Integrators who equip ports, training basins and exhibition waters need a craft that shows, without crew, how cargo is carried, uncovered and raised afloat. The product is an uncrewed solar boat with bay doors and a cargo lift. Each integrator adds radios, colours and signs for one customer's site, so scuffed outer surfaces must be replaceable and the inside reachable with hand tools.

The bay carries two inert, empty display shapes made with the boat: a winged one standing upright and a finned round one. Nothing may launch or propel them.

The boat lies on open moorings in salt water, sun and frost. Doors and lift must hold still without power. One deck button stops every drive. A boat with flat batteries must open from outside.

The maker is a small-craft builder with laminating, machining, sheet-metal, moulding, printing, welding and paint shops, and the usual foundries, plastics moulders, and marine and electronics suppliers.

| Target | Limit |
|---|---|
| Volume | 10 a year |
| Works cost | €80,000 a boat, tooling spread over 30 boats |
| Length | 7 m at most |
| Width, doors open or shut | 2.0 m at most (berth) |
| Draught | 0.8 m at most |
| Mass, on the site's single-hook davit | 1,200 kg at most |
| Display shapes | at least 0.55 m tall; at least 1.5 m long |
| Clear opening over the upright shape | 1.6 x 0.8 m |
| Lift | 60 kg, at least 250 mm, within 40 s |
| Doors | 20 s, in wind to 15 m/s |
| Electrical power | 7.7 kW at 48 V, for 1.5 h |
| Solar input | 600 W |
| Speed | 5 knots |
| Roll without shifting cargo | 30° |
| Flooded | stays afloat |
| Electrical units below deck and in the bay | IP67 |

# The design

### What the limits turn into

- **Door:** the skin is about 2.1 m² x 4.76 mm x 2.68 = 27 kg. Cells and frame bring it to about 38 kg. Shut, its weight acts 0.32 m inboard of the hinge: 119 N·m.
- **Door wide open at 15 m/s:** 141 Pa x 1.2 x 2.0 m² x 0.32 m = 108 N·m of wind. Weight leaning outboard adds about 86 N·m, so 194 N·m in all.
- **Lift:** 60 kg plus about 14 kg of tray and carriage is 730 N.
- **Supply:** 7,700 W / 48 V = 160 A. For 1.5 h that takes 11.6 kWh.

### Opening 4.2 m of bay in a 2 m berth

| Choice | Option | Outcome |
|---|---|---|
| Cover | Two side-hinged doors | Chosen: 1.80 m wide when open |
| | One full-width door | Twice the area and twice the lever: four times the wind moment |
| | Sliding cover | Needs another 4.2 m of deck; the boat may have 7 m in all |
| Shells | Formed ASA sheet | Chosen: coloured through, little labour |
| | Infused sandwich | Lighter, but days of skilled work on each shell |
| Lift guide | Two ball rails | Chosen |
| | Plain bushes | Jam under this overhang |

The cost aim decides the shells. The hull is about 14 m² x 18 mm x 1.07 = 270 kg, which the davit limit can bear.

A hinge on the rim would interrupt the gasket. The pivots therefore lie under the side deck, 583 mm off centre, and two goosenecks a door reach round the rim. An arch and a centre strip stiffen the fore bay and leave the aft bay clear.

The doors are aluminium. ASA is about 35 times less stiff, so it would need 3.3 times the thickness: 15.6 mm and 16.7 kg/m², against 12.8.

### Moving things and holding them

| Axis | Needed | Given |
|---|---|---|
| Each door | 194 N·m | 2 x 2,000 N x 74 mm = 296 N·m at the worst angle; rated 280 |
| Lift | 730 N | 1,500 N from a Tr16 x 2 screw |
| Rudder | 27 N·m astern at 5 knots | 60 N·m worm drive |
| Each thruster | to be tested | 20 N·m at 1,500 rpm |

**Doors.** A 150 mm stroke on a 106 mm crank gives 90°. At 11 mm/s that takes 13.6 s. Each 20 mm stainless pin turns in two acetal bushes in a 44.45 mm square post. At its foot the post takes half the open-door moment, 97 N·m, and 170 N of wind 0.435 m up, 74 N·m: 171,000 / 14,600 = 12 MPa. Four M10 bolts and a backing plate take it into the floor. Whether this 12 mm ASA bends or creeps too far has to be worked out.

**Lift.** The rated load point lies 535 mm aft of the screw. Bushes in a 100 mm carriage jam beyond 100 / (2 x 0.15) = 333 mm. Long size 25 ball blocks carry the 315 N·m from the payload, and 130 N·m sideways. The tray is 19.05 mm plate and hangs on four M10 screws.

Door screws, lift screw and rudder worm all lock themselves, so no brake is needed.

**Steering.** The 0.066 m² blade sees about 270 N at 5 knots. That force acts 0.14 m below the blade's top, so 0.11 m below the upper pin's 8 mm hole, where the 25 mm end of the stock sees 30,000 / 700 = 43 MPa. Two pods leave one working if the other fails, and the rudder then still steers. Fixed foils and fins damp roll and pitch, and their bolts come out from outside.

### What ten boats a year ask of each piece

| Pieces | Material | Process and its demands |
|---|---|---|
| Hull, deck | ASA, 18 and 13 mm | Vacuum formed: draft, wide radii, one open side |
| Frames, floors, bay walls | ASA | Routed, walls bent hot; halving joints locate the frames |
| Doors, deck panels, hatches | 5052-H32 | Pressed: shallow shapes, trimmed and pierced afterwards |
| Goosenecks, hinge bases, lift frame | 6061-T6 | Laser cut or sawn from stock sizes, then welded or screwed |
| Foils, fins, rudder blade | A356 | Sand cast: draft and a blunt 4 mm trailing edge |
| Pins, rudder stock | 316 | Turned |
| Upright shape, drive box | PA12 | Powder printed: no tooling |
| Finned shape | ABS | Sawn tube, turned ends, cut fins |

Aluminium and ASA part by 2.6 mm a metre in the sun. Panel screws therefore have 9 mm holes, and the long aft panels lie on 3 mm foam tape.

### Power that works on a dead boat

Three bought 100 Ah batteries hold 14.4 kWh. A 200 A fuse, an isolator in the transom and a contactor follow. The stop button opens the contactor, which cuts every drive fed from the batteries; pumps and computer stay alive. A transom socket takes the shore charger, and 24 V on its other two poles opens the port door. This feed bypasses the contactor, so the button's second contact breaks the coil of the relay that passes it on.

Thrusters, actuators, gear motors, converters and pumps are all bought. One board drives doors, lift and rudder, and lets the lift rise only with the port door open.

Battery cables are 50 mm². Leads run through openings in the frames, and solar leads follow the goosenecks. Four pumps discharge through 19 mm hoses, 0.5 m above the keel.

### Closing the hull last

1. Bond stringers, frames and bulkheads into the hull.
2. Bolt on foils, pods and rudder.
3. Fit batteries, electrics and pumps while the hull is open.
4. Lay floors and walls, then bolt in hinge bases and lift.
5. Finish the deck on the bench and bond it over the hull's edge.
6. Hang the doors and load the shapes.

For service, six floor lids and two deck hatches reach the batteries, electrics, pumps and rudder drive. Three hose outlets lie out of reach behind the bonded bay walls, which need screwed lids there.

### Check against the brief

| Target | Verdict |
|---|---|
| Volume | Met: no process needs a long run |
| Cost | Not costed, to be priced before release; formed shells, laser-cut sheet and bought drives serve it |
| Length, width | Met: about 6.0 m; 1.65 m over the fins, 1.80 m doors open |
| Draught | About 0.6 m: 1.0 m³ over 5 m² of bottom, plus 0.4 m of foil; to be tested |
| Mass | Budget 900 kg; the heavy shells may bring it to about 1,030 kg. Within limit, to be weighed |
| Hoisting | Three M20 eyes of 1,200 kg each in a straight pull, less in slanting slings, whose angle must be set; to be proof-loaded |
| Shapes | Met: 0.63 m tall, 1.69 m long; both empty, with nothing to launch or propel them |
| Opening | Met: 1.8 m long, 0.92 m between the goosenecks |
| Lift | Met on paper: 300 mm in 30 s |
| Doors | Met on paper: 13.6 s, 280 against 194 N·m; whether the floor under the hinges is stiff enough has still to be worked out |
| Power | Met on paper: main fuse, switch, buses and contactor carry 200 A or more; 14.4 / 7.7 = 1.9 h when new. Age or frost may take the spare fifth, so capacity then must be calculated |
| Solar | 700 W x 0.96 for the doors' curve = 670 W with cells at 25 °C. They lose about 0.4% a kelvin: missed above about 50 °C, so stronger laminates are needed |
| Speed | To be tested; 190 mm pitch x 25 rev/s allows 46% slip at 5 knots |
| Roll | Saddles hold to 35° and screws lock both shapes; to be tested in waves |
| Flooded | 0.48 m³ of foam; about 11% reserve estimated, to be tested |
| Hold without power, deck stop | Met on paper: self-locking drives hold. The contactor alone would leave a port door run from the transom socket moving, and that door could crush a hand, so the button also drops out the relay that feeds it. The 24 V must be unplugged before the button is released, or the door runs on. That is not yet solved: the relay needs a self-holding contact and its own start button |
| Opening a dead boat | Met for the port door, with the stop button released |
| IP67 | Missed: the lift and rudder motors and the stop contacts carry no such rating; the drive box needs a dip test. The lift switches, rudder angle sensor, pumps and computer are bought in IP67 versions, as plain ones could fail once water stands in the bay or bilge. Before release the two motors and the stop contacts must also be bought in an IP67 version or put in a housing of that rating; the price, the room and cooling for the motors, and a seal round the two leads behind the button have to be worked out. The model still has these unrated units |
| Scuffs | Deck panels come off; missed on the hull's sides, which need screwed panels |
| Mooring, salt, sun, frost | Anodes and ASA serve; not shown are the bow cleat's hold and charging below 0 °C, both to be settled before release |

**Weak spots**

- The doors have no latches. The actuators hold their middles shut, but the long ends seal by weight alone and may leak in a seaway, so end latches must be added.
- The boat should float about 1° bow down; a shift of weight aft is to be worked out.
- The solid hull is heavy.

design.py (build123d, millimetres) builds the pieces and their assembly, and ends with product, the parts list, where each made piece names the folder of its shop programs. Its other words: bodies: what moves as one, the first standing still; joins: how the copies of a body hold; joints: a tree, each at 0 in the pose drawn; after: joints that move first; stops: copies that meet at the end of a range; loops: pins that close a linkage; couples: gears, screws, belts and cables; cables: drawn only; order: each copy with the way it comes from, and how far; show: about six seconds of the product at work; bends: pressed aside as the other moves; carries: the load of its use; yearly: how many are made in a year; spec: the ratings, loads, sizes and flows of such a product; drives: what moves each axis; tools: tool points with their payload; balances: it walks, flies, swims or balances; unit: two parts of one bought reducer or screw. Part 1 of 5:

FILE: design.py
"""Uncrewed solar boat with two bay doors, a cargo lift, a rudder and two thruster pods.

The bow points to -y, port is +x. The two payloads are inert, empty display shapes.
"""

import math
from functools import cache

from build123d import *


# ---------------------------------------------------------------- hull and deck
KEEL, SHEER, RIM = 400, 1095, 1300  # heights of the keel pad, the hull-to-deck seam and the bay rim
HULL_WALL, DECK_WALL = 18, 13
CHINE = 120  # radius round the keel pad
PAD = KEEL + HULL_WALL  # inner face of the keel pad; forming may leave it 10 thicker, and every bolt through it has that to spare
# The deck's skirt laps the hull as a lid does a shoebox, on a bed of adhesive 2 to 5 thick that takes up the shells' shrinkage. It runs on round the bow at its full depth
LAP, LAP_DRAFT, KNUCKLE = 35, 1.5, 20  # each shell turns into the lap within KNUCKLE above and below its edge
SKIRT = SHEER - LAP
HULL_OUT = -5  # the hull's faces, measured from the moulding line, which is the deck's inner face
HULL_IN = HULL_OUT - HULL_WALL
BOND, SNUG = 0.2, 0.05  # glue line, and bedding under screwed parts, on curved faces
SHEER_STRIP, SHEER_STRIP_T = 24, 4
# Control points (x, y) of the moulding line, one row a station from bow to stern, one column a level.
DECK = ((SHEER, 1152, 1195, RIM), (
    ((0, -3034), (0, -3008), (0, -2861), (0, -2168)),
    ((106, -2900), (104, -2878), (88, -2661), (50, -2158)),
    ((256, -2670), (252, -2653), (201, -2405), (130, -2087)),
    ((446, -2282), (438, -2269), (317, -2053), (237, -1907)),
    ((622, -1883), (611, -1871), (436, -1668), (368, -1585)),
    ((740, -1234), (729, -1227), (548, -1116), (492, -1082)),
    ((783, -378), (771, -378), (598, -389), (558, -390)),
    ((798, 407), (784, 403), (599, 358), (546, 346)),
    ((801, 1214), (788, 1205), (600, 1076), (548, 1034)),
    ((789, 1962), (777, 1945), (599, 1699), (517, 1587)),
    ((768, 2627), (756, 2597), (586, 2166), (470, 1857)),
    ((716, 2981), (703, 2945), (545, 2492), (358, 1958)),
    ((384, 2989), (379, 2960), (327, 2663), (208, 2021)),
    ((0, 2996), (0, 2967), (0, 2804), (0, 2050))))
HULL = ((SKIRT - KNUCKLE, 790, 460, KEEL + HULL_OUT), tuple((row[0], *below) for row, below in zip(DECK[1], (
    ((0, -2730), (0, -2220), (0, -1665)),
    ((70, -2675), (65, -2190), (55, -1655)),
    ((170, -2500), (145, -2105), (125, -1605)),
    ((340, -2200), (255, -1890), (215, -1470)),
    ((550, -1840), (435, -1605), (345, -1245)),
    ((705, -1220), (615, -1120), (490, -880)),
    ((775, -378), (725, -378), (565, -350)),
    ((790, 407), (755, 407), (555, 400)),
    ((795, 1214), (760, 1214), (550, 1200)),
    ((782, 1962), (750, 1950), (545, 1930)),
    ((760, 2625), (720, 2600), (565, 2530)),
    ((708, 2972), (670, 2940), (560, 2850)),
    ((380, 2980), (365, 2950), (295, 2860)),
    ((0, 2987), (0, 2955), (0, 2865))))))

PANEL_T, PANEL_LOW, PANEL_HIGH, CAP_LOW = 2.28, SHEER + 10, RIM - 15, SHEER + 3
PANEL_IN = DECK_WALL + SNUG  # a panel's faces, measured from the moulding line
PANEL_OUT = PANEL_IN + PANEL_T
# Aluminium and ASA part by 2.6 mm a metre in the sun. So the panels' holes are wide, and the long panels lie on foam tape, which shears by three times its thickness
PANEL_HOLE, TAPE_T, TAPE_WINDOW = 9, 3, (PANEL_LOW + 23, PANEL_HIGH - 17, -1400, 1400)  # the window: from z, to z, from y, to y
# Outlines in plan, port side; each run is one fair curve
FORE_PANEL = (((358, -1680), (303, -1835), (242, -1990), (176, -2128)),
              ((176, -2128), (180, -2270), (183, -2400), (193, -2500), (213, -2548), (240, -2560), (275, -2538), (325, -2478), (378, -2400), (450, -2340)),
              ((450, -2340), (720, -2000)), ((720, -2000), (690, -1750)),
              ((690, -1750), (613, -1840), (566, -1909), (507, -1971), (449, -1990), (410, -1955), (385, -1871), (370, -1761), (364, -1684)), ((364, -1684), (358, -1680)))
AFT_PANEL = (((375, -1480), (393, -1617), (409, -1719), (432, -1815), (468, -1875), (505, -1885), (565, -1838), (634, -1746), (760, -1600)),
             ((760, -1600), (880, 0)), ((880, 0), (880, 1450)),
             ((880, 1450), (780, 1690), (680, 1790), (580, 1740), (480, 1560)), ((480, 1560), (375, -1480)))  # aft end
BOW_PANEL_NOTCH = ((-86, -2523), (-45, -2554), (0, -2563), (45, -2554), (86, -2523))
BOW_PANEL_TEETH, BOW_PANEL_TOOTH = 6, 7  # saw teeth on each horn, and their depth
BOW_PANEL_HORN = ((86, -2523), (103, -2566), (132, -2595), (168, -2600))
BOW_PANEL_WING = ((168, -2600), (178, -2620), (200, -2629), (240, -2604), (290, -2553), (338, -2486))
BOW_PANEL_FRONT = ((341, -2490), (275, -2609), (212, -2699), (126, -2790), (45, -2858), (0, -2876))
CAP_EDGE = ((390, -2470), (318, -2562), (250, -2663), (183, -2747), (114, -2818), (44, -2878), (0, -2893))
PANEL_SCREW = 6
FORE_SCREWS = ((352, -1745), (330, -1806), (308, -1865), (285, -1924), (259, -1985), (231, -2048), (199, -2116), (196, -2181), (197, -2246), (198, -2312), (200, -2381),
               (204, -2447), (212, -2508), (240, -2540), (278, -2506), (316, -2460), (354, -2408), (530, -1976), (486, -2007), (437, -2010), (393, -1958), (372, -1890), (360, -1822))
FORE_SCREW_ROW = (-2350, -1915, 8, PANEL_LOW + 17)  # along the lower edge: from y, to y, how many, z
AFT_SCREWS = ((418, -1618), (430, -1700), (444, -1769), (463, -1829), (499, -1863), (546, -1828), (585, -1781))
AFT_SCREW_ROW = (-1715, -1445, 5, PANEL_LOW + 32)  # aft of these the tape alone holds the panel
BOW_SCREWS = ((68, -2566), (293, -2566), (250, -2622), (203, -2680), (150, -2738), (95, -2792), (30, -2842))
BOW_MID_SCREW, CAP_SCREW_ROW = -2586, (-2855, -2650, 4, CAP_LOW + 15)

HATCH_Y = -2375
HATCH = ((0, -162), (62, -138), (126, -72), (162, 15), (140, 92), (68, 119), (0, 121))  # control points, about its middle
# The lids lie on the deck and not flush in it
HATCH_SEAL = 2  # the squeezed foam under a lid
HATCH_HOLE, HATCH_HOLE_Y = (155, 225, 210), -2385  # the opening under the lid: its width fore and aft, and its length
HATCH_CORNER, HATCH_CUT = 44.5, 45  # a hole saw's radius, and the depth of cut that clears the deck's crown
HANDLE_Y, LATCH_D, LATCH_SQUARE, LATCH_CAM = -2445, 16, 9, (62, 18, 4)  # the cam's reach, width and thickness
HOOK, HOOK_T, HOOK_PLAY = (12, 40, 16), 9.53, 1.5  # holds the lid's aft edge: shank, length under the lid, reach of the toe
# A screwed lid in the stern deck gives the way to the rudder drive and the aft pump
STERN_HATCH_Y, STERN_HOLE, STERN_SEAL, STERN_SCREWS = 2730, (380, 380, 210), 24, 12
STERN_HATCH = ((0, -160), (120, -158), (225, -112), (260, 0), (225, 112), (120, 158), (0, 160))
CLEAT_Y, CLEAT = -2940, (36, 80, 5)
CLEAT_STUDS, CLEAT_STUD, CLEAT_PAD, CLEAT_PLATE_T = 48, (10, 52), (46, 84, 26), 9.53  # the pad's width, length and face below the cleat
BOW_CAMERA_Y, BOW_CAMERA = -2860, (90, 22)  # it looks ahead out of the stem: its length, and how far it stands out
POD_Y, POD_FOOT, POD_TOP, POD_HEIGHT, CAMERA_D = 2430, (135, 100), (75, 60), 48, 28
LIGHT_Y, LIGHT_BAR, LIGHT_LEAD, LIGHT_BEZEL = 2540, (530, 44, 20), 60, (6, 14)  # the bezel's width and height
ANTENNA = ((1222, 440, 2335, 95, 34), (1260, 443, 2405, 68, 24), (1295, 447, 2462, 42, 15), (1318, 450, 2497, 16, 7))  # z, x, y, chord, thickness
ANTENNA_FOOT = (441, 2362)
STOP_BUTTON, STOP_PLATE_D, STOP_PLATE_T = (-430, 2480), 72, 3.04
OUTLETS, OUTLET_HOLE = ((1, -1200, 900), (1, -890, 900), (1, 2420, 900), (-1, 1680, 920)), 24  # side, y and z, one for each pump
BAY_DRAIN, BAY_DRAIN_D = (-60, -1850), 44  # the bay's bow end drains to the fore pump, and its aft end has a pump of its own
# The isolator and the service socket sit in the transom, where they are reached with the doors shut: x, barrel, its length
MAIN_SWITCH, SERVICE_SOCKET, TRANSOM_Z, SWITCH_POLES = (-76, 50, 60), (20, 36, 45), 900, (-14, 14)
NUT_BED, NECK_PLAY = 0.3, 0.1  # sealant under a back nut, and round a fitting's neck

# ---------------------------------------------------------------- bay rim and doors
LIP_DEPTH, LIP_SLOPE, LIP_HEIGHT = 4, 20, 12  # so far under the rim the deck turns up, and does not run out to a feather at its ends
RIM_STRIP_T, RIM_STRIP_IN, RIM_STRIP_OUT = 3, 16, 11
RIM_SEAT = 0.6  # where the trimmed rim is wider, at its ends, the strip lies on so much of it
GASKET_T, GASKET_IN, GASKET_OUT, GASKET_SQUEEZE = 12, 8, 8, 3
DOOR_Z = RIM + RIM_STRIP_T + GASKET_T - GASKET_SQUEEZE  # the land under the shut doors' edge
DOOR_WALL, DOOR_GAP, DOOR_LAP = 4.76, 4, 4  # the gap is to the centreline; the edge is trimmed so far outside the rim line
SEAM_SEAL = (11, 14)  # width, depth
# Control rows of the shut doors' outer face: y, crown above the land, radius across
DOOR = ((-2560, -52, 540), (-2280, -13, 640), (-2000, 26, 730), (-1700, 67, 840), (-1340, 102, 950), (-980, 124, 1050), (-680, 135, 1050),
        *((y, 140, 1110) for y in (-500, -400, -250, 200, 620, 790, 900)),
        (1200, 136, 1100), (1500, 128, 1110), (1740, 115, 1090), (1900, 94, 1090), (2030, 19, 1110), (2140, -77, 1100), (2250, -161, 1090))
SOLAR_T, SOLAR_GRID_T, SOLAR_MARGIN = 1.6, 0.8, 6
CELL, CELL_CORNER, CELL_FIRST, CELL_COUNT = 180, 21, -2080, 23
CELL_GAP, BUSBAR = 5, 7

# ---------------------------------------------------------------- door hinges; x and z for the shut port door
HINGE_X, HINGE_Z = 583, 1138
DOOR_POSE, DOOR_OPEN = 64, 90
GOOSENECKS = (15, 415)  # their y
GOOSENECK_T, GOOSENECK_DEPTH, GOOSENECK_HUB = 19.05, 30, 26
GOOSENECK = ((HINGE_X, HINGE_Z), (490, 1108), (435, 1060), (385, 1035), (320, 1050), (228, 1155))
CRANK, CRANK_ANGLE, CRANK_EYE = 106, 235, 18  # the actuator meets one end switch with the door shut, and the other with it wide open
LOOPS, LOOP_T, LOOP_WEB = (-405, -10, 390, 785), 12.7, 15
LOOP = ((120, 1355), (158, 1311), (344, 1311), (416, 1362))  # outer corners below the door
LOOP_SCREWS = (152, 255, 355)
BAR, BAR_LENGTH, BAR_Y = 22.225, 446, (-197, 602)
BAR_X, BAR_TOP = GOOSENECK[-1][0], LOOP[1][1]
TIE_X, TIE = 215, (25.4, 9.525)
POST, POST_TOP, POST_SCREWS = 44.45, 1212, 11
FOOT, FOOT_T, FOOT_BOLTS = (110, 160), 12.7, (80, 60)
BACKING, BACKING_T = (112, 92), 12.7
CHEEK, CHEEK_T = ((-45, 0), (45, 0), (45, 300), (-12, 300), (-45, 265)), 9.53
HINGE_PIN, HINGE_NECK, BARREL, BARREL_LENGTH = 20, 16, 52, 40  # the neck takes a washer and the clip
HINGE_BUSH = (HINGE_PIN, 23, 21.5, 30, 1.5)  # bore, outside, length, flange, its thickness
SET_SCREW, SET_SCREW_ANGLE = (6, 12), 289  # locks the pin in the gooseneck's hub
EYE_PIN, EYE_PIN_HEAD, EYE_BUSH, EYE_WIDTH, END_PLAY = 12, (18, 4), 14, 15, 0.5
RUNNING, JOURNAL = -0.04, -0.12  # taken off a shaft; more where it turns in a hinge or rudder bush, which swells when wet and warm
E_CLIPS = {HINGE_NECK: (12, 23, 1.3), EYE_PIN: (9, 18.5, 1.1)}  # DIN 6799: groove, outside, thickness
ACTUATOR_Z, ACTUATOR_SHUT = 739, 318  # rear pin; pin to pin when drawn in
# Along the hinge, aft from the gooseneck's middle
POST_FRONT = GOOSENECK_T / 2 + END_PLAY + HINGE_BUSH[4]
POST_Y = POST_FRONT + POST / 2
ACTUATOR_Y = -GOOSENECK_T / 2 - END_PLAY - EYE_WIDTH / 2
CHEEK_BACK = 2 * ACTUATOR_Y - POST_FRONT
FOOT_Y = 4

# ---------------------------------------------------------------- bay
FLOOR, FLOOR_T, WALL_T = 690, 12, 6
UNDER = FLOOR - FLOOR_T
WALL_STERN, WALL_SPLIT, WALL_BOW_R = 2090, 700, 4900
WALL_AFT = ((1730, 9), 10, (330, 71), 10, (5550, 10))  # from the centreline to port: arcs (radius, angle) and straights
WALL_LEADS, WALL_LEAD_Y, BAY_LEAD, GROMMET_HOLE = (735, 1155), 82, 6, 13  # heights of the actuator's and the solar lead; aft of the gooseneck
WALL_VENT, WALL_VENT_AT = (44, 18, 5), (220, 1262)  # two caps air the room behind the aft wall: along it from the centreline, and z
FLOOR_LEDGE = 10
LID_X, BATTERIES = 205, (-575, 245, 985)
LIDS = (*((-LID_X, y) for y in BATTERIES), (-LID_X, 1710), (LID_X, 1710), (-150, -1350))  # over the batteries, the electrics and the fore pump
# The lids lie on the floor and not flush in it
LID_HOLE, LID_LAP, LID_T, LID_FOAM, LID_SEAL = (280, 590), 25, 4.76, 2, 1.3  # the foam, free and squeezed
ARCH_Y, ARCH_T, ARCH_DEPTH, ARCH_TOP, ARCH_RADIUS, ARCH_SPAN = 180, 19.05, 16, 1423, 1110, 520
ARCH_KNEE, ARCH_SCREWS, WALL_PAD, WALL_PAD_T = 1185, (1122, 1152), (40, 64), 9.53
SPINE_WIDTH, SPINE_T, SPINE_RADIUS, SPINE_ANGLE, SPINE_SCREWS = 44, 4.76, 11200, 9, 22
SPINE_WEB, SPINE_WEB_T = 25, 6.35  # stiffens the centre strip from below

# ---------------------------------------------------------------- structure under the floor
WEB_T = 15
FORE_BULKHEAD, MID_BULKHEAD, FRAMES, AFT_BULKHEAD = -2215, -1015, (-125, 625, 1355), 2125  # their aft faces
FLOOR_JOINT = FRAMES[1] - WEB_T / 2
STRINGER_X, HALVING, WING_TOP = 370, (PAD + UNDER) / 2, SHEER - 30
LANE_X, LANE_Z, LANE = 470, 592, (160, 60)  # the cable way through each frame
STRINGER_WINDOW = (1610, 380, 110)  # the cables cross here: its y, length and height
LIGHTENING, LIGHTENING_AT = (270, 140, 60), (-810, 70, 410, 810, 1150)  # length, height and corner of the stringers' other windows; none over a foil's root
EYE_BLOCK, EYE_BLOCK_LENGTH, EYE_BLOCK_BOLTS, EYE_PLATE_T = 50.8, 150, (-60, -30, 30, 60), 6.35
EYE_THREAD, EYE_SEAT = (20, 30), (21, 40.6, 9.53)  # DIN 580; the seat is a metal ring in the floor: bore, outside, thickness
EYES = ((-85, MID_BULKHEAD), (470, FRAMES[2]), (-470, FRAMES[2]))  # x and web of each lifting eye; the centre of gravity lies well inside their triangle
BEAD = 6  # adhesive round the two bulkheads that reach the deck
BREATHER, FORE_BREATHER, AFT_BREATHER = 32, (200, 1140), (0, 1140)  # membrane vents let the forepeak and the stern compartment breathe: thread; x and z in their bulkheads
CHOCK, CHOCK_Z = (24, 70), (840, 1020)  # bonds the fore bulkhead to the flaring topsides
STERN_FOAM, STERN_FOAM_AT = (470, 660, 430), (350, 835)  # x, z
MID_FOAM, MID_FOAM_AT = (220, 680, 250), (240, 985)  # x, y
BOW_FOAM_END = -1250  # foam fills the rooms behind the bay walls from the fore bulkhead to here, and up to the sheer
BEARER_T, TRAY_RIM = 20, 40
BATTERY, BATTERY_X = (250, 510, 215), -197
BATTERY_EAR, BATTERY_SCREWS, BATTERY_HANDLE = (160, 25, 8), (120, 536), (120, 20, 32)  # ears, poles and handles are all reached from above, through the lid
POLES, POLE_Y, POLE = (-100, 100), 225, (26, 20)  # plus and minus, across the battery; along it; diameter and height
POLE_Z = PAD + BATTERY[2] + 12
PUMPS, PUMP_PAD, PUMP_PAD_T, PUMP_SCREWS = ((-120, -1200), (30, -890), (0, 2705)), 150, 15, 116  # each is reached through a lid; the boat lies bow down, so the long middle compartment has its pump forward
PUMP_HEIGHT, PUMP_SPOUT, HOSE, HOSE_HOLE = 120, (70, 85), 19, 32  # the spout's reach and height
BAY_PUMP, BAY_PUMP_GLAND = (950, 125), (-440, 1530)  # along the aft wall from its starboard end, and off it

# ---------------------------------------------------------------- electrics
GEAR_PLATE, GEAR_PLATE_Y, GEAR_PLATE_T, GEAR_PLATE_SCREWS = (710, 720), 1735, 6.35, (150, 690)
GEAR_BEARER = 60  # the plate stands so high over the bilge
GEAR_TOP = PAD + GEAR_BEARER + GEAR_PLATE_T
UNITS = {  # width, length, height, terminals, places on the gear plate
    "Main fuse": ((60, 250, 40), 7, ((BATTERY_X + POLES[0], 1545),)),
    "House bus": ((60, 190, 40), 5, ((BATTERY_X + POLES[0], 1880),)),
    "Contactor": ((66, 120, 70), 4, ((-185, 1912),)),
    "Drive bus": ((60, 230, 40), 6, ((0, 1935),)),
    "Service relay": ((60, 170, 40), 6, ((0, 1652),)),
    "Solar tracker": ((90, 130, 50), 3, ((-205, 1495), (-205, 1735))),
    "Drive converter": ((90, 150, 45), 2, ((-100, 1745),)),
    "House converter": ((80, 170, 40), 6, ((-100, 1520),))}
EAR, EAR_T, TERMINAL = 20, 4, 10
BOX_AT, BOX, BOX_WALL, BOX_SEAL, BOX_LID_T = (190, 1610), (186, 236, 62), 4, 1.6, 4.76
SOCKET_D, SOCKET_Z, SOCKET_BACK, ELBOW = 16, 46, 8, (25, 22)  # sealed sockets in the box's side walls; an elbow plug's reach and height
BOARD, BOARD_T, BOARD_Z = (140, 204), 1.6, 12
BOARD_SCREWS = [(x, y) for x in (-62, 62) for y in (-64, 0, 64)]  # one beside each socket
PLUG_ROWS, PLUG_PITCH, PLUG_HEIGHT = 110, 32, 13
PLUGS = ("24 V", "lift", "port door 1", "port door 2", "rudder", "lift ends",  # port row, from the bow
         "12 V", "computer", "starboard door 1", "starboard door 2", "thrusters", "stop")
COMPUTER, COMPUTER_Z, COMPUTER_SOCKETS = (220, 34, 120), 1010, (-81, -27, 27, 81)

# ---------------------------------------------------------------- foils, rudder and thrusters
# A foil's spine is arcs (radius, angle) from its root down and outboard. Its rows: length along it, nose, tail, thickness.
FOIL_AT, FOIL_SPINE = (430, -360), ((2000, 6), (199, 82), (400, 25))
FOIL = ((0, 172, 165, 44), (120, 168, 152, 38), (300, 168, 138, 34), (450, 150, 145, 28), (560, 108, 172, 23), (670, 42, 200, 16))
FOIL_FLANGE, FOIL_BOLTS = (190, 190, 140, 28), (76, 120)  # nose, tail, width and depth
FIN_AT, FIN_SPINE = (445, 2645), ((500, 4), (55, 79), (2000, 10))
FIN = ((0, 78, 88, 28), (95, 72, 85, 24), (250, 55, 75, 19), (440, 30, 62, 13))
FIN_FLANGE, FIN_BOLTS = (140, 148, 96, 18), (0, 210)  # one bolt ahead of the blade and one astern, where a driver passes its wing
TRAILING_EDGE = 4  # left blunt for the foundry
HULL_BACKING_RIM, HULL_BACKING_WIDTH, FLANGE_DRAFT = 14, 80, 0.02  # every bolt goes in from outside, into a tapped plate; the slope of a flange's underside
ANODE, ANODE_WEB, ANODE_TAP = (50, 14), 7, (6, 11)
FOIL_ANODE, FIN_ANODE, RUDDER_ANODE = (110, 50), (215, 30), (170, 55)  # along the spine, and aft of it
THRUSTER_LEAD, THRUSTER_HOLE = 20, 26  # two cores of 16 mm2 and a CAN pair
THRUSTER_AT, THRUSTER_Z, THRUSTER_BOLTS, THRUSTER_D, PROPELLER_D = (350, 2250), 235, (60, 140), 130, 250
THRUSTER_TAIL, THRUSTER_FLANGE, THRUSTER_GRIP, PROPELLER_SHAFT, PROPELLER_HUB = 190, 25, 14.5, 20, (62, 80)
LOCK_WASHER, MAGNET = (8.7, 13.5, 2), (16, 30, 8)  # bore, outside, thickness
RUDDER_Y, RUDDER_ANGLE, RUDDER_TOP = 2550, 35, KEEL - 16
RUDDER = ((0, 75, 170, 42), (130, 70, 155, 38), (260, 58, 125, 25), (315, 45, 100, 17))  # depth, nose, tail, thickness
STOCK, STOCK_END, STOCK_SUNK, RUDDER_PINS, RUDDER_PIN = 30, 25, 110, (30, 85), (8, 35)
RUDDER_BUSH, SHAFT_SEAL, KEY = (STOCK, 34, 26, 42, 2), (STOCK, 47, 7), (8, 7, 40, 4)  # DIN 3760 seal; DIN 6885 key and the depth of its seat
TRUNK_TOP, TRUNK_D, TRUNK_SPIGOT, TRUNK_FLANGE, TRUNK_BOLTS, DRIVE_BOLTS = 612, 92, 50, (138, 14), 116, 70
WORM_BOX, WORM_BOLTS, WORM_TAP, WORM_SPIGOT = (110, 70), 120, 13, 3  # its bolts lie outside the wheel; its spigot reaches so far into the seals' bore
DRIVE_PLATE = (140, 9.53)
WORM_FOOT = TRUNK_TOP + DRIVE_PLATE[1]

# ---------------------------------------------------------------- cargo lift
LIFT_TRAVEL, LIFT_PLATE_T, TRAY_T = 300, 12.7, 19.05
LIFT_LEGS, LIFT_LEG_Y = (415, 545), -577
RAIL, RAIL_WAIST, RAIL_PITCH, RAIL_HOLE = (23, 22, 418), 16.6, 60, (7, 11, 9)  # ISO 12090 size 25: width, height, length; hole, counterbore, its depth
BLOCK, BLOCK_STEEL, BLOCK_GAP, BLOCK_SCREWS, BLOCK_UP = (104.6, 48, 40), 78.6, 5.5, (50, 35), 47  # its long ball block
LIFT_SCREW, LIFT_SCREW_D, LIFT_LEAD = (490, -785), 16, 2  # Tr16 x 2
SCREW_BUSH, NUT_BOLTS, MOTOR_BOLTS = (10, 12, 10, 18, 1), 38, 54
LIFT_POST_AT, LIFT_POST, LIFT_POST_SCREWS, LIFT_BOLTS_AT = (474, -846), 38.1, ((0, -10), (0, 10)), (480, -700)
LIFT_OUTLINE = ((392, -552), (570, -552), (570, -680), (530, -875), (440, -875), (440, -770), (392, -690))
CARRIAGE, CARRIAGE_NOTCH, CARRIAGE_SCREWS = (184, 38.1, 101.6), (70, 56), (-65, -22, 22, 65)
CARRIAGE_TAP = (10, 24)  # thread and its depth, for screws of class A4-80
CARGO_X, TRAY_WIDTH, TRAY_FRONT = 270, 90, -700
GUARD_Y, GUARD_RADIUS, GUARD_LEG, GUARD_HEIGHT, GUARD_T = 235, 88, 15, 165, 3.04
LIFT_BASE_TOP = FLOOR + LIFT_PLATE_T
TRAY_TOP = LIFT_BASE_TOP + TRAY_T
LIFT_HEAD = TRAY_TOP + CARRIAGE[2] + LIFT_TRAVEL  # underside of the head plate
SWITCH, SWITCH_SEAT, SWITCH_SCREWS, SWITCH_GAP = (32, 20, 8), 4.8, (-10, 10), 3  # they sense the tray's fore edge across the gap
LIFT_SWITCHES = (LIFT_BASE_TOP + SWITCH[1] / 2 + 0.5, TRAY_TOP + LIFT_TRAVEL)

# ---------------------------------------------------------------- payloads: empty display shapes
SHAPE_TAIL, SHAPE_ANGLE = (150, 815), 17.7  # y, z
SHAPE_D, SHAPE_WALL, SHAPE_CAP, SHAPE_SEAM, SHAPE_LENGTH, SHAPE_OGIVE, SPIGOT = 145, 12.5, 40, 1190, 1690, 380, 30
SHAPE_FIN_T, FIN_TAB = 6, 9
TAIL_FIN, CANARD = ((60, 0), (60, 84), (95, 84), (320, 0)), ((880, 0), (935, 84), (1015, 84), (1070, 0))  # along the axis, height
SADDLES, SADDLE_DEPTH, SADDLE_WIDTH, CRADLE_SCREWS = (390, 820), 12, 84, (560, 1020)
CRADLE_T, CRADLE_CHORD, CRADLE_ENDS, CRADLE_POSTS = 12.7, 23, (110, 1080), (-250, -620)
DRONE_AT, DRONE_TURN, DRONE_WALL = (0, 1150), 3, 4
DRONE = ((FLOOR + 8, 40), (735, 62), (800, 88), (900, 95), (1050, 83), (1190, 70), (1260, 55), (1308, 32), (1328, 0))  # z, radius
DRONE_SPLITS = (985, DRONE[5][0])
WING = ((62, 770, 1085, 105), (100, 772, 1010, 58), (140, 776, 940, 34), (190, 782, 885, 25), (240, 786, 845, 21), (285, 788, 818, 18))  # radius, bottom, top, thickness
DRONE_RIB = ((826, 80, 10), (850, 100, 20), (890, 108, 22), (935, 102, 19), (972, 84, 9))  # one above each leg: z, radius of its crest, half width
RING_AT, RING_Z, RING_D, RING_SECTION, HUB_D, HUB_TOP = WING[-1][0], 748, 280, (13, 26), 52, 835
LEG, LEG_T = ((55, 745), (120, 738), (200, 706), (285, 698), (300, 722), (255, 768), (160, 792), (75, 820)), 26  # radius, z
STAND, STAND_FLANGE, STAND_SCREWS = (34, 55), (78, 8), 57
STAND_LOCK_ANGLE, STAND_LOCK_SEAT, STAND_LOCK_Z = 65, 40, FLOOR + 38  # the screw that locks the drone on its stand


# ================================================================ curves and skins
LOW = (Align.CENTER, Align.CENTER, Align.MIN)
HIGH = (Align.CENTER, Align.CENTER, Align.MAX)


def spread(first, last, count):
    return [first + (last - first) * k / (count - 1) for k in range(count)]


def blend(rows, u):
    """The point at u on the closed uniform cubic B-spline with these control rows."""
    k, t = math.floor(u), u % 1
    weights = ((1 - t) ** 3, 3 * t ** 3 - 6 * t * t + 4, -3 * t ** 3 + 3 * t * t + 3 * t + 1, t ** 3)
    return [sum(w * rows[(k - 1 + i) % len(rows)][c] for i, w in enumerate(weights)) / 6 for c in range(len(rows[0]))]


def both_sides(half):
    """A port half from centreline to centreline, continued round the starboard side."""
    return [*half, *((-x, y) for x, y in half[-2:0:-1])]


@cache
def control_rings(shell):
    return [both_sides([row[k] for row in shell[1]]) for k in range(4)]


def moulding(shell, u, v):
    """The moulding line: u runs round the boat (0 bow, 13 stern), v from the sheer (0) to the rim or keel (1), and straight on beyond.

    About v = 0 it turns through the knuckle into the lap, which is upright but for its draft.
    """
    rise = 3 * (shell[0][1] - shell[0][0])
    knuckle = KNUCKLE / abs(rise)
    turn = v / knuckle
    along = max(v, 0) if abs(turn) > 1 else knuckle * (3 + 8 * turn + 6 * turn ** 2 - turn ** 4) / 16
    t, lap = min(along, 1), (v - along) * rise
    weights = ((1 - t) ** 3, 3 * t * (1 - t) ** 2, 3 * t * t * (1 - t), t ** 3)
    slopes = (-3 * (1 - t) ** 2, 3 * (1 - t) * (1 - 3 * t), 3 * t * (2 - 3 * t), 3 * t * t)
    points = [(*blend(ring, u), z) for ring, z in zip(control_rings(shell), shell[0])]
    x, y, z = (sum((w + s * (along - t)) * p[c] for w, s, p in zip(weights, slopes, points)) for c in range(3))
    if not lap:
        return [x, y, z]
    (x0, y0), (x1, y1) = (blend(control_rings(shell)[0], u + step) for step in (-1e-3, 1e-3))
    out = abs(lap) * math.tan(math.radians(LAP_DRAFT)) / math.hypot(x1 - x0, y1 - y0)
    return [x + out * (y1 - y0), y - out * (x1 - x0), z + lap]


def skin_point(shell, u, v, off):
    """The point that lies off outside the moulding line, and the outward normal there."""
    p, step = moulding(shell, u, v), 1e-5
    a, b = ([(q - r) / step for q, r in zip(moulding(shell, u + du, v + dv), p)] for du, dv in ((step, 0), (0, step)))
    n = [a[i - 2] * b[i - 1] - a[i - 1] * b[i - 2] for i in range(3)]
    n = [c / math.copysign(math.hypot(*n), b[2]) for c in n]
    return [q + off * c for q, c in zip(p, n)], n


def level(shell, u, off, z):
    """The v at which that skin reaches the height z."""
    v = (z - shell[0][0]) / (shell[0][3] - shell[0][0])
    for _ in range(12):
        here, there = (skin_point(shell, u, w, off)[0][2] for w in (v, v + 1e-3))
        if abs(z - here) < 1e-4:
            break
        v += (z - here) * 1e-3 / (there - here)
    return v


def skin_at(shell, off, x=None, y=None, z=None, head=0):
    """The point of a skin that has two given coordinates (to port, if x is sought), and the normal there.

    Where the skin is hollow, the middle of a flat head of that diameter stands a little off it.
    """
    (i, a), (j, b) = [(k, abs(c) if k == 0 else c) for k, c in enumerate((x, y, z)) if c is not None]
    u, v = min(coarse_grid(shell), key=lambda g: math.hypot(g[2][i] - a, g[2][j] - b))[:2]
    for _ in range(30):
        p, n = skin_point(shell, u, v, off)
        if math.hypot(p[i] - a, p[j] - b) < 1e-3:
            break
        pu, pv = skin_point(shell, u + 1e-3, v, off)[0], skin_point(shell, u, v + 1e-3, off)[0]
        m = [(q[k] - p[k]) * 1e3 for k in (i, j) for q in (pu, pv)]
        det = m[0] * m[3] - m[1] * m[2]
        u += max(-0.3, min(0.3, ((a - p[i]) * m[3] - (b - p[j]) * m[1]) / det))
        v += max(-0.1, min(0.1, ((b - p[j]) * m[0] - (a - p[i]) * m[2]) / det))
    near = [Vector(*skin_point(shell, u, v + step, off)[0]) - Vector(*p) for step in (-0.02, 0.02)]
    p = Vector(*p) + Vector(*n) * max(0, *(q.dot(Vector(*n)) * (head / 2 / q.length) ** 2 for q in near))
    side = -1 if x is not None and x < 0 else 1
    return Vector(side * p.X, p.Y, p.Z), Vector(side * n[0], n[1], n[2])


@cache
def coarse_grid(shell):
    return [(u, v, moulding(shell, u, v)) for u in spread(0.05, 12.95, 53) for v in spread(0.02, 0.98, 13)]


def closed_curve(points):
    return Wire([Edge.make_spline([Vector(*p) for p in points], periodic=True, parameters=list(range(len(points) + 1)))])


def strakes(points):
    """The same fair closed curve in several lengths, one for each patch of a shell."""
    count = len(points)
    cuts = [*range(0, count, PATCH), count]
    slope = lambda k: (Vector(*points[k % count - 2]) - Vector(*points[(k + 2) % count]) + (Vector(*points[(k + 1) % count]) - Vector(*points[k % count - 1])) * 8) / 12
    return Wire([Edge.make_spline([Vector(*points[k % count]) for k in range(a, b + 1)], [slope(a), slope(b)], parameters=list(range(b - a + 1)), scale=False) for a, b in zip(cuts, cuts[1:])])


ROUND_BOAT, PATCH = spread(13, 39, 131)[:-1], 10


@cache
def skin(shell, off, z0, z1, rings=29):
    """The solid inside the skin that lies off outside the moulding line, from height z0 to z1; its rings lie closest at the knuckle."""
    spans = [(u, level(shell, u, off, z0), level(shell, u, off, z1)) for u in ROUND_BOAT]
    loops = [[skin_point(shell, u, a + (b - a) * t * (0.25 + 0.75 * t), off)[0] for u, a, b in spans] for t in spread(0, 1, rings)]
    for k, z in ((0, z0), (-1, z1)):
        loops[k] = [(x, y, z) for x, y, _ in loops[k]]
    return Solid.make_loft([strakes(points) for points in loops])


def offset_point(half, u, off):
    """A point off outside the closed plan curve with that half of control points."""
    (x, y), (x1, y1) = blend(both_sides(half), u), blend(both_sides(half), u + 1e-5)
    run = math.hypot(x1 - x, y1 - y)
    return x + off * (y1 - y) / run, y - off * (x1 - x) / run


def plan_face(half, off, z, y=0, start=0.5):
    turn = 2 * len(half) - 2
    return Face(closed_curve([(x, y + along, z) for x, along in (offset_point(half, u, off) for u in spread(start * turn, (start + 1) * turn, 5 * turn + 1)[:-1])]))


RIM_LINE = [row[3] for row in DECK[1]]


def door_point(u, x, off):
    """A point of the shut doors, off outside their outer face, and the normal there."""
    (y, crown, radius), (y1, crown1, radius1) = blend(DOOR, u), blend(DOOR, u + 1e-5)
    z, z1 = crown - x * x / 2 / radius, crown1 - x * x / 2 / radius1
    normal = Vector(x / radius, (z - z1) / (y1 - y), 1).normalized()
    return Vector(x, y, DOOR_Z + z) + normal * off, normal


def door_at(x, y, off):
    u, across = 10.0, x
    for _ in range(40):
        p, normal = door_point(u, across, off)
        u, across = u + (y - p.Y) / max((blend(DOOR, u + 0.01)[0] - blend(DOOR, u)[0]) * 100, 300), across + x - p.X
    return p, normal


def door_line(u, x, off):
    """The point of that face on the buttock line at x."""
    across = x
    for _ in range(6):
        p = door_point(u, across, off)[0]
        across += x - p.X
    return Vector(x, p.Y, p.Z)


@cache
def door_skin(off, inboard=-40, outboard=600, base=DOOR_Z - 420):
    """The solid under the face that lies off outside the shut port door; it is lofted across, one patch to three rows."""
    sections = []
    for x in spread(inboard, outboard, 7):
        slope = lambda u: (door_line(u + 1e-3, x, off) - door_line(u - 1e-3, x, off)) / 2e-3
        top = [Edge.make_spline([door_line(u + t, x, off) for t in spread(0, 3, 10)], [slope(u), slope(u + 3)], parameters=spread(0, 3, 10), scale=False) for u in range(1, len(DOOR) - 2, 3)]
        corners = [top[-1] @ 1, *(Vector(x, p.Y, base) for p in (top[-1] @ 1, top[0] @ 0)), top[0] @ 0]
        sections.append(Wire([*top, *map(Edge.make_line, corners, corners[1:])]))
    return Solid.make_loft(sections)


def slab(z0, z1, x0=-1000, x1=1000, y0=-3200, y1=3200):
    return Solid.make_box(x1 - x0, y1 - y0, z1 - z0, Plane(origin=(x0, y0, z0)))


def fair_outline(runs):
    """A face whose edge is these runs of points, each a line or one fair curve."""
    with BuildSketch() as outline:
        with BuildLine():
            for run in runs:
                Spline(*run) if len(run) > 2 else Line(*run)
        make_face()
    return outline.sketch


def mirrored(run):
    return tuple((-x, y) for x, y in run[::-1])


def drill(holes):
    """Cuts holes (place, direction into the piece, diameter, depth) from the part that is being built."""
    add([Solid.make_cylinder(d / 2, depth + 3, Plane(Vector(at) - Vector(way) * 3, z_dir=way)) for at, way, d, depth in holes], mode=Mode.SUBTRACT)


def seated(at, normal):
    """The place of a part whose z axis stands along that normal."""
    return Location(Plane(at, z_dir=normal))


def blind(holes):
    """Tapped holes (place, direction, thread, its depth) with the tap drill's room and point below them."""
    for at, way, d, depth in holes:
        r, deep = (d - PITCHES[d]) / 2, depth + 2 * PITCHES[d]
        add(seated(at, way) * revolved([(0, -3), (d / 2, -3), (d / 2, depth), (r, depth), (r, deep), (0, deep + 0.6 * r)]), mode=Mode.SUBTRACT)


def countersink(holes):
    """Through holes (place, direction, screw, depth) for ISO 10642 heads that lie just under the face."""
    tools = []
    for at, way, d, depth in holes:
        r, top = CLEAR[d] / 2, 1.12 * d + SUNK
        tools.append(seated(at, way) * Rot(0, 0, 35) * revolved([(0, -2), (top + 2, -2), (r, top - r), (r, depth + 2), (0, depth + 2)]))
    add(tools, mode=Mode.SUBTRACT)


PITCHES, SUNK = {3: 0.5, 4: 0.7, 5: 0.8, 6: 1, 8: 1.25, 10: 1.5, 12: 1.75, 20: 2.5}, 0.2


def grid(across, along):
    return list(dict.fromkeys((a * across / 2, b * along / 2) for a in (-1, 1) for b in (-1, 1)))


def circle(d, count, start=45):
    return [(d / 2 * math.cos(a), d / 2 * math.sin(a)) for a in (math.radians(start + 360 * k / count) for k in range(count))]


def revolved(profile):
    """The solid of these points (radius, z), turned about z."""
    return Solid.revolve(Face(Wire.make_polygon([(r, 0, z) for r, z in profile])), 360, Axis.Z)


def ring(bore, outside, length):
    return revolved([(bore / 2, 0), (outside / 2, 0), (outside / 2, length), (bore / 2, length)])


def bar(width, height, length):
    """A length of bar along y."""
    with BuildPart() as part:
        Box(width, length, height)
    return part.part


def plate(width, length, thickness, holes, d, corner=6):
    with BuildPart() as part:
        with BuildSketch():
            RectangleRounded(width, length, corner)
            with Locations(*holes):
                Circle(d / 2, mode=Mode.SUBTRACT)
        extrude(amount=thickness)
    return part.part


def polygon(points):
    face = Face(Wire.make_polygon(points))
    return face if face.normal_at().Z > 0 else -face


def rounded(face, radius):
    return face.fillet_2d(radius, face.vertices())


def mitred(points, width):
    """A band of that width along a broken line."""
    points = [Vector(*p) for p in points]
    lefts = [Vector(0, 0, 1).cross(b - a).normalized() for a, b in zip(points, points[1:])]
    steps = [(a + b) * (width / 2 / (1 + a.dot(b))) for a, b in zip([lefts[0], *lefts], [*lefts, lefts[-1]])]
    return polygon([*(p + s for p, s in zip(points, steps)), *(p - s for p, s in zip(points[::-1], steps[::-1]))])


# Bent and rolled strips are runs along their middle line: a length, or (inner radius, angle to the left).
def station(runs, thickness, along):
    """x, y and heading at that length along the runs; straight on past either end."""
    x = y = heading = 0
    for run in runs if along > 0 else ():
        step = min(along, run_length([run], thickness))
        if isinstance(run, tuple):
            radius = math.copysign(run[0] + thickness / 2, run[1])
            after = heading + step / radius
            x, y, heading = x + radius * (math.sin(after) - math.sin(heading)), y - radius * (math.cos(after) - math.cos(heading)), after
        else:
            x, y = x + step * math.cos(heading), y + step * math.sin(heading)
        along -= step
    return x + along * math.cos(heading), y + along * math.sin(heading), heading


def run_length(runs, thickness):
    return sum((run[0] + thickness / 2) * math.radians(abs(run[1])) if isinstance(run, tuple) else run for run in runs)


def trace(runs, thickness):
    return [station(runs, thickness, run_length(runs[:k], thickness)) for k in range(len(runs) + 1)]


def side_line(runs, thickness, left):
    def point(along):
        x, y, heading = station(runs, thickness, along)
        return x - left * math.sin(heading), y + left * math.cos(heading)

    ends = [run_length(runs[:k], thickness) for k in range(len(runs) + 1)]
    return Wire([Edge.make_three_point_arc(point(a), point((a + b) / 2), point(b)) if isinstance(run, tuple) else Edge.make_line(point(a), point(b))
                 for run, a, b in zip(runs, ends, ends[1:])])


def band(runs, thickness):
    left, right = (side_line(runs, thickness, side * thickness / 2) for side in (1, -1))
    return Face(Wire([*left.edges(), *right.edges(), Edge.make_line(left @ 0, right @ 0), Edge.make_line(left @ 1, right @ 1)]))


def eased(rows, at):
    """The row at that value of the first column, on fair curves through the rows that never overshoot them."""
    k = max([0, *(i for i in range(len(rows) - 1) if rows[i][0] <= at)])
    rate = lambda i, c: (rows[i + 1][c] - rows[i][c]) / (rows[i + 1][0] - rows[i][0])

    def slope(i, c):
        before, after = rate(max(i - 1, 0), c), rate(min(i, len(rows) - 2), c)
        return 2 * before * after / (before + after) if before * after > 0 else 0

    step = rows[k + 1][0] - rows[k][0]
    t = (at - rows[k][0]) / step
    return [(1 + 2 * t) * (1 - t) ** 2 * rows[k][c] + t * (1 - t) ** 2 * step * slope(k, c) + t * t * (3 - 2 * t) * rows[k + 1][c] + t * t * (t - 1) * step * slope(k + 1, c)
            for c in range(1, len(rows[0]))]


# ================================================================ hull, deck and panels
@cache
def panel_screws(panel):
    """Where a panel's screws bear on it, with the normal there; side panels to port."""
    off = PANEL_OUT + TAPE_T * (panel == "aft")
    plan = lambda points: [skin_at(DECK, off, x=x, y=y, head=14) for x, y in points]
    edge_row = lambda row: [skin_at(DECK, off, y=y, z=row[3], head=14) for y in spread(*row[:3])]
    if panel == "fore":
        return plan(FORE_SCREWS) + edge_row(FORE_SCREW_ROW)
    if panel == "aft":
        return plan(AFT_SCREWS) + edge_row(AFT_SCREW_ROW)
    if panel == "bow":
        return with_starboard(plan(BOW_SCREWS)) + plan([(0, BOW_MID_SCREW)])
    return with_starboard(edge_row(CAP_SCREW_ROW))


def with_starboard(spots):
    return [*spots, *((Vector(-p.X, p.Y, p.Z), Vector(-n.X, n.Y, n.Z)) for p, n in spots)]


def bare_panel_screws():
    """The screws of the panels that lie on the bare deck."""
    return with_starboard(panel_screws("fore")) + panel_screws("bow") + panel_screws("cap")


@cache
def stern_screws():
    turn = 2 * len(STERN_HATCH) - 2
    plan = [offset_point(STERN_HATCH, turn * (k + 0.5) / STERN_SCREWS, -2 - STERN_SEAL / 2) for k in range(STERN_SCREWS)]
    return [skin_at(DECK, PANEL_OUT + HATCH_SEAL, x=x, y=STERN_HATCH_Y + y) for x, y in plan]


def on_deck(x, y):
    return skin_at(DECK, DECK_WALL, x=x, y=y)


def outlets():
    spots = [(side, *skin_at(HULL, HULL_OUT + SNUG, y=y, z=z)) for side, y, z in OUTLETS]
    return [(Vector(side * p.X, p.Y, p.Z), Vector(side * n.X, n.Y, n.Z)) for side, p, n in spots]


@cache
def on_transom(x):
    stern = len(HULL[1]) - 1
    u = stern - x / HULL[1][-2][0][0]
    p, n = skin_point(HULL, u, level(HULL, u, HULL_OUT + SNUG, TRANSOM_Z), HULL_OUT + SNUG)
    return Vector(*p), Vector(*n)


def on_stem():
    return skin_at(HULL, HULL_OUT, x=0, y=BOW_CAMERA_Y)[0]


def under_hull(at, bolts):
    """Where these bolts pass the keel pad, port and starboard."""
    return [(side * at[0] + x, at[1] + y) for side in (1, -1) for x, y in grid(*bolts)]


def hull_holes():
    """Place, direction, diameter and depth of each plain hole; the rudder trunk's bolts are countersunk."""
    through = [(under_hull(FOIL_AT, FOIL_BOLTS), CLEAR[12]), (under_hull(FIN_AT, FIN_BOLTS), CLEAR[10]), (under_hull(THRUSTER_AT, THRUSTER_BOLTS), CLEAR[10]),
               (under_hull(THRUSTER_AT, (0, 0)), THRUSTER_HOLE), ([(0, RUDDER_Y)], TRUNK_SPIGOT)]
    fittings = [*((p, n, OUTLET_HOLE) for p, n in outlets()), *((*on_transom(x), d + 1) for x, d, _ in (MAIN_SWITCH, SERVICE_SOCKET))]
    return [*(((x, y, KEEL), (0, 0, 1), d, HULL_WALL + 2) for places, d in through for x, y in places), *((p, -n, d, HULL_WALL + 2) for p, n, d in fittings),
            (on_stem() - Vector(0, BOW_CAMERA[1], 0), (0, 1, 0), CAMERA_D, BOW_CAMERA[0])]


def trunk_bolts():
    return [((x, RUDDER_Y + y, KEEL), (0, 0, 1), 8, HULL_WALL) for x, y in circle(TRUNK_BOLTS, 4)]


def cleat_place():
    p, n = skin_at(DECK, PANEL_OUT, x=0, y=CLEAT_Y)
    return Location(Plane(p, (1, 0, 0), n))


def cleat_holes():
    return [((cleat_place() * Pos(0, y, 0)).position, Plane(cleat_place()).z_dir) for y in (-CLEAT_STUDS / 2, CLEAT_STUDS / 2)]


def deck_taps():
    return [(p - n * (PANEL_T + off), -n, PANEL_SCREW, DECK_WALL + 3)
            for screws, off in ((bare_panel_screws(), 0), (with_starboard(panel_screws("aft")), TAPE_T), (stern_screws(), HATCH_SEAL)) for p, n in screws]


def deck_holes():
    upright = [(on_deck(*at)[0] + Vector(0, 0, 3), (0, 0, -1), d, DECK_WALL + 7) for at, d in (((0, POD_Y), 20), ((LIGHT_LEAD, LIGHT_Y), 8), (ANTENNA_FOOT, 14))]
    p, n = on_deck(*STOP_BUTTON)
    return [*upright, (p, -n, 48, DECK_WALL + 2), *((p - n * PANEL_T, -n, CLEAR[CLEAT_STUD[0]], DECK_WALL + 6) for p, n in cleat_holes())]


def hatch_templates():
    """For each opening its seat, square to the deck, and on that the centres of its round corners."""
    templates = []
    for y, (fore, aft, length) in ((HATCH_HOLE_Y, HATCH_HOLE), (STERN_HATCH_Y, STERN_HOLE)):
        (p, n), (a, b, c) = on_deck(0, y), (size / 2 - HATCH_CORNER for size in (fore, aft, length))
        templates.append((Plane(p, (1, 0, 0), n), [(-a, -c), (a, -c), (b, c), (-b, c)]))
    return templates


@cache
def hull_plug(off, top, bottom):
    """The solid within the hull's inner or outer face."""
    with BuildPart() as plug:
        add(skin(HULL, off, top, bottom))
        fillet(plug.faces().sort_by(Axis.Z)[0].edges(), CHINE + off)
    return plug.part


def make_hull():
    with BuildPart() as hull:
        add(hull_plug(HULL_OUT, SHEER, KEEL))
        add(hull_plug(HULL_IN, SHEER + 5, PAD), mode=Mode.SUBTRACT)
        drill(hull_holes())
        countersink(trunk_bolts())
    return hull.part


def deck_form(off, low):
    """The solid under the deck's inner or outer face; it ends in a lip that rises past the rim."""
    rise = math.radians(LIP_SLOPE)
    crease = RIM - LIP_DEPTH + off * math.cos(rise / 2)
    foot, top = [], []
    for u in ROUND_BOAT:
        (x, y, _), n = skin_point(DECK, u, level(DECK, u, off, crease), off)
        foot.append(Vector(x, y, crease))
        top.append(foot[-1] + Vector(0, 0, LIP_HEIGHT) - Vector(*n[:2]).normalized() * LIP_HEIGHT / math.tan(max(math.acos(n[2]), rise)))
    with BuildPart() as form:
        add(skin(DECK, off, low, crease))
        add(Solid.make_loft([strakes(foot), strakes(top)], ruled=True))
    return form.part

def make_deck():
    with BuildPart() as deck:
        add(skin(DECK, DECK_WALL, SKIRT, RIM - BOND / 2))
        add(deck_form(0, SKIRT - 5), mode=Mode.SUBTRACT)
        drill(deck_taps() + deck_holes())
        for seat, corners in hatch_templates():
            with BuildSketch(seat):
                Polygon(*corners, align=None)
                offset(amount=HATCH_CORNER)
            extrude(amount=HATCH_CUT, both=True, mode=Mode.SUBTRACT)
    return deck.part


def make_sheer_bead():
    """The bed of adhesive in the lap."""
    with BuildPart() as bead:
        add(skin(DECK, -2 * SNUG, SKIRT + 1, SHEER - 1, 9))
        add(skin(HULL, HULL_OUT + SNUG, SHEER, SKIRT, 3), mode=Mode.SUBTRACT)
    return bead.part


def deck_layer(region, inner, outer):
    with BuildPart() as layer:
        add(region)
        add(skin(DECK, outer, SHEER - 8, RIM + 2), mode=Mode.INTERSECT)
        add(skin(DECK, inner, SHEER - 9, RIM + 3), mode=Mode.SUBTRACT)
    return layer.part


def prism(outline, low, high):
    return Solid.extrude(outline.face().moved(Location((0, 0, low))), (0, 0, high - low))


def deck_panel(outline, low, high, screws, off=0):
    """A panel that lies on the deck, trimmed to an outline in plan and between two heights."""
    with BuildPart() as panel:
        add(deck_layer(prism(outline, low, high), PANEL_IN + off, PANEL_OUT + off))
        if screws:
            drill([(p, -n, d, 9) for p, n, d in screws])
    return panel.part


def bow_panel_outline():
    horn = Edge.make_spline([Vector(*p) for p in BOW_PANEL_HORN])
    steps = spread(0, 1, 2 * BOW_PANEL_TEETH + 1)
    teeth = [tuple(horn @ t + (horn % t).cross(Vector(0, 0, 1)) * (BOW_PANEL_TOOTH * (k % 2)))[:2] for k, t in enumerate(steps)]
    port = [*zip(teeth, teeth[1:]), BOW_PANEL_WING, (BOW_PANEL_WING[-1], BOW_PANEL_FRONT[0])]
    return fair_outline([BOW_PANEL_NOTCH, *port, BOW_PANEL_FRONT + mirrored(BOW_PANEL_FRONT)[1:], *map(mirrored, port)])


def screw_holes(panel):
    screws = stern_screws() if panel == "stern" else panel_screws(panel)
    return [(p, n, PANEL_HOLE) for p, n in screws] + [(p, n, CLEAT_STUD[0] + 2) for p, n in cleat_holes() if panel == "cap"]


@cache
def make_port_fore_panel():
    return deck_panel(fair_outline(FORE_PANEL), PANEL_LOW, RIM - 2, screw_holes("fore"))


@cache
def make_port_aft_panel():
    return deck_panel(fair_outline(AFT_PANEL), PANEL_LOW, PANEL_HIGH, screw_holes("aft"), TAPE_T)


@cache
def make_port_panel_tape():
    low, high, front, back = TAPE_WINDOW
    with BuildPart() as tape:
        add(deck_layer(prism(fair_outline(AFT_PANEL), PANEL_LOW, PANEL_HIGH), PANEL_IN, DECK_WALL + TAPE_T - SNUG))
        add(slab(low, high, y0=front, y1=back), mode=Mode.SUBTRACT)
        drill([(p, -n, d, 9) for p, n, d in screw_holes("aft")])
    return tape.part


def make_starboard_panel_tape():
    return mirror(make_port_panel_tape(), Plane.YZ)


def make_starboard_fore_panel():
    return mirror(make_port_fore_panel(), Plane.YZ)


def make_starboard_aft_panel():
    return mirror(make_port_aft_panel(), Plane.YZ)


def make_bow_panel():
    return deck_panel(bow_panel_outline(), PANEL_LOW, RIM - 2, screw_holes("bow"))


def make_bow_cap():
    x, y = CAP_EDGE[0]
    outline = fair_outline([CAP_EDGE + mirrored(CAP_EDGE)[1:], ((-x, y), (-x, -3100)), ((-x, -3100), (x, -3100)), ((x, -3100), (x, y))])
    return deck_panel(outline, CAP_LOW, RIM - 2, screw_holes("cap"))


def make_sheer_strip():
    with BuildPart() as strip:
        add(skin(DECK, DECK_WALL + BOND + SHEER_STRIP_T, SKIRT + 1, SKIRT + 1 + SHEER_STRIP, 7))
        add(skin(DECK, DECK_WALL + BOND, SKIRT, SKIRT + 2 + SHEER_STRIP, 7), mode=Mode.SUBTRACT)
    return strip.part


def rim_strip(front, back):
    with BuildPart() as strip:
        outside = [offset_point(RIM_LINE, u, max(RIM_STRIP_OUT, RIM_SEAT * DECK_WALL / math.hypot(*skin_point(DECK, u, 1, 0)[1][:2]))) for u in ROUND_BOAT]
        add(prism(Face(closed_curve(outside)) - plan_face(RIM_LINE, -RIM_STRIP_IN, 0), 0, RIM_STRIP_T))
        add(slab(-1, 5, x0=BOND, y0=front + BOND, y1=back - BOND), mode=Mode.INTERSECT)
    return strip.part


def make_fore_rim_strip():
    return rim_strip(-3000, 0)


def make_aft_rim_strip():
    return rim_strip(0, 3000)


def make_rim_gasket():
    return prism(plan_face(RIM_LINE, GASKET_OUT, 0) - plan_face(RIM_LINE, -GASKET_IN, 0), 0, GASKET_T)


# ================================================================ deck fittings
def handle_seat():
    return skin_at(DECK, PANEL_OUT + HATCH_SEAL, x=0, y=HANDLE_Y)


def make_hatch():
    return deck_panel(plan_face(HATCH, 0, 0, HATCH_Y), PANEL_LOW, RIM, [(*handle_seat(), LATCH_D + 0.5)], HATCH_SEAL)


def make_hatch_seal():
    outline = plan_face(HATCH, -2, 0, HATCH_Y) - plan_face(HATCH, -13, 0, HATCH_Y)
    return deck_layer(prism(outline, PANEL_LOW, RIM), DECK_WALL - 1.1, PANEL_IN + HATCH_SEAL)


def make_hatch_hook():
    """Drawn in y and z. Its toe goes under the opening's aft edge, and the lid then shuts about it as about a hinge."""
    (shank, length, reach), (p, n) = HOOK, on_deck(0, HATCH_HOLE_Y)
    back = p.Y + HATCH_HOLE[2] / 2 * n.Z - HOOK_PLAY
    toe = skin_at(DECK, 0, x=HOOK_T / 2, y=back + HOOK_PLAY - DECK_WALL * n.Y)[0].Z - 2 * SNUG
    top = [(y, skin_at(DECK, PANEL_IN + HATCH_SEAL - 2 * SNUG, x=0, y=y)[0].Z) for y in spread(back - length, back, 3)]
    with BuildPart() as hook:
        with BuildSketch():
            with BuildLine():
                ThreePointArc(*top)
                Polyline(top[-1], (back, toe), (back + reach, toe), (back + reach, toe - shank / 2), (back, toe - shank), (back - shank, toe - shank),
                         (back - length, top[0][1] - shank / 2), top[0])
            make_face()
        extrude(amount=HOOK_T / 2, both=True)
    return hook.part


def make_stern_hatch():
    return deck_panel(plan_face(STERN_HATCH, 0, 0, STERN_HATCH_Y), PANEL_LOW, RIM, screw_holes("stern"), HATCH_SEAL)


def make_stern_hatch_seal():
    outline = plan_face(STERN_HATCH, -2, 0, STERN_HATCH_Y) - plan_face(STERN_HATCH, -2 - STERN_SEAL, 0, STERN_HATCH_Y)
    with BuildPart() as seal:
        add(deck_layer(prism(outline, PANEL_LOW, RIM), DECK_WALL - 1.1, PANEL_IN + HATCH_SEAL))
        drill([(p, -n, d, 9) for p, n, d in screw_holes("stern")])
    return seal.part


def latch_place():
    p, n = handle_seat()
    return Location(Plane(p, (1, 0, 0), n))


@cache
def latch_grip():
    """From the lid's face to the cam, whose tip bears under the deck."""
    reach, width, _ = LATCH_CAM
    tip = (latch_place() * Pos(0, -reach, -PANEL_OUT - HATCH_SEAL)).position
    return -Plane(latch_place()).to_local_coords(skin_at(DECK, 0, x=width / 2, y=tip.Y)[0]).Z


def make_hatch_handle():
    """A quarter-turn compression latch, drawn locked; its cam stays on the spindle when the lid comes off."""
    grip, end = latch_grip(), latch_grip() + LATCH_CAM[2] - 0.5
    with BuildPart() as handle:
        add(revolved([(0, -grip), (6.5, -grip), (6.5, 3 - grip), (LATCH_D / 2, 3 - grip), (LATCH_D / 2, 0), (23, 0), (22, 3), (16, 7), (7, 9), (6, 22), (0, 22)]))
        Box(LATCH_SQUARE, LATCH_SQUARE, end, align=HIGH)
        with BuildSketch(Plane.XY.offset(17)):
            SlotOverall(96, 13, rotation=90)
        extrude(amount=9)
        drill([((0, 0, -end), (0, 0, 1), 6, 12)])
    return handle.part


def make_latch_cam():
    """It hangs from z = 0."""
    reach, width, thickness = LATCH_CAM
    with BuildPart() as cam:
        with BuildSketch():
            with Locations((0, (width / 2 - reach) / 2)):
                RectangleRounded(width, reach + width / 2, 3)
            Rectangle(LATCH_SQUARE + 0.1, LATCH_SQUARE + 0.1, mode=Mode.SUBTRACT)
        extrude(amount=-thickness)
    return cam.part


def make_cleat():
    """A folding cleat, folded into its frame; the frame is bedded on the bow cap, and has two studs."""
    (width, length, height), (d, stud) = CLEAT, CLEAT_STUD
    with BuildPart() as cleat:
        with BuildSketch(Plane.XY.offset(height)):
            RectangleRounded(width, length, 7)
        extrude(amount=-20)
        with BuildSketch(Plane.XY.offset(height)):
            RectangleRounded(width - 9, length - 9, 4)
            Rectangle(width, 16, mode=Mode.SUBTRACT)
        extrude(amount=1.5 - height, mode=Mode.SUBTRACT)
        add(cleat_place().inverse() * skin(DECK, PANEL_OUT + SNUG, SHEER - 9, RIM + 3), mode=Mode.SUBTRACT)
        with Locations((0, 0, 1)), GridLocations(1, CLEAT_STUDS, 1, 2):
            Cylinder(d / 2, stud + 1, align=HIGH)
    return cleat.part


def make_cleat_plate(thickness=CLEAT_PLATE_T):
    return plate(*CLEAT_PAD[:2], thickness, [(0, -CLEAT_STUDS / 2), (0, CLEAT_STUDS / 2)], CLEAR[CLEAT_STUD[0]], 12)


def make_cleat_pad():
    """It fills the hollow under the bow, and gives the plate a flat seat on z = 0."""
    with BuildPart() as pad:
        add(make_cleat_plate(CLEAT_PAD[2]))
        add(Pos(0, 0, CLEAT_PAD[2]) * cleat_place().inverse() * skin(DECK, -SNUG, SKIRT, RIM), mode=Mode.INTERSECT)
    return pad.part


def bedded():
    """Takes the deck and a glue line off the underside of the part that is being built."""
    add(skin(DECK, PANEL_IN, SHEER - 9, RIM + 3), mode=Mode.SUBTRACT)


def camera_place():
    return seated(on_deck(0, POD_Y)[0] + Vector(0, POD_FOOT[1] / 2 - 4, POD_HEIGHT / 2 - 3), (0, 1, 0))
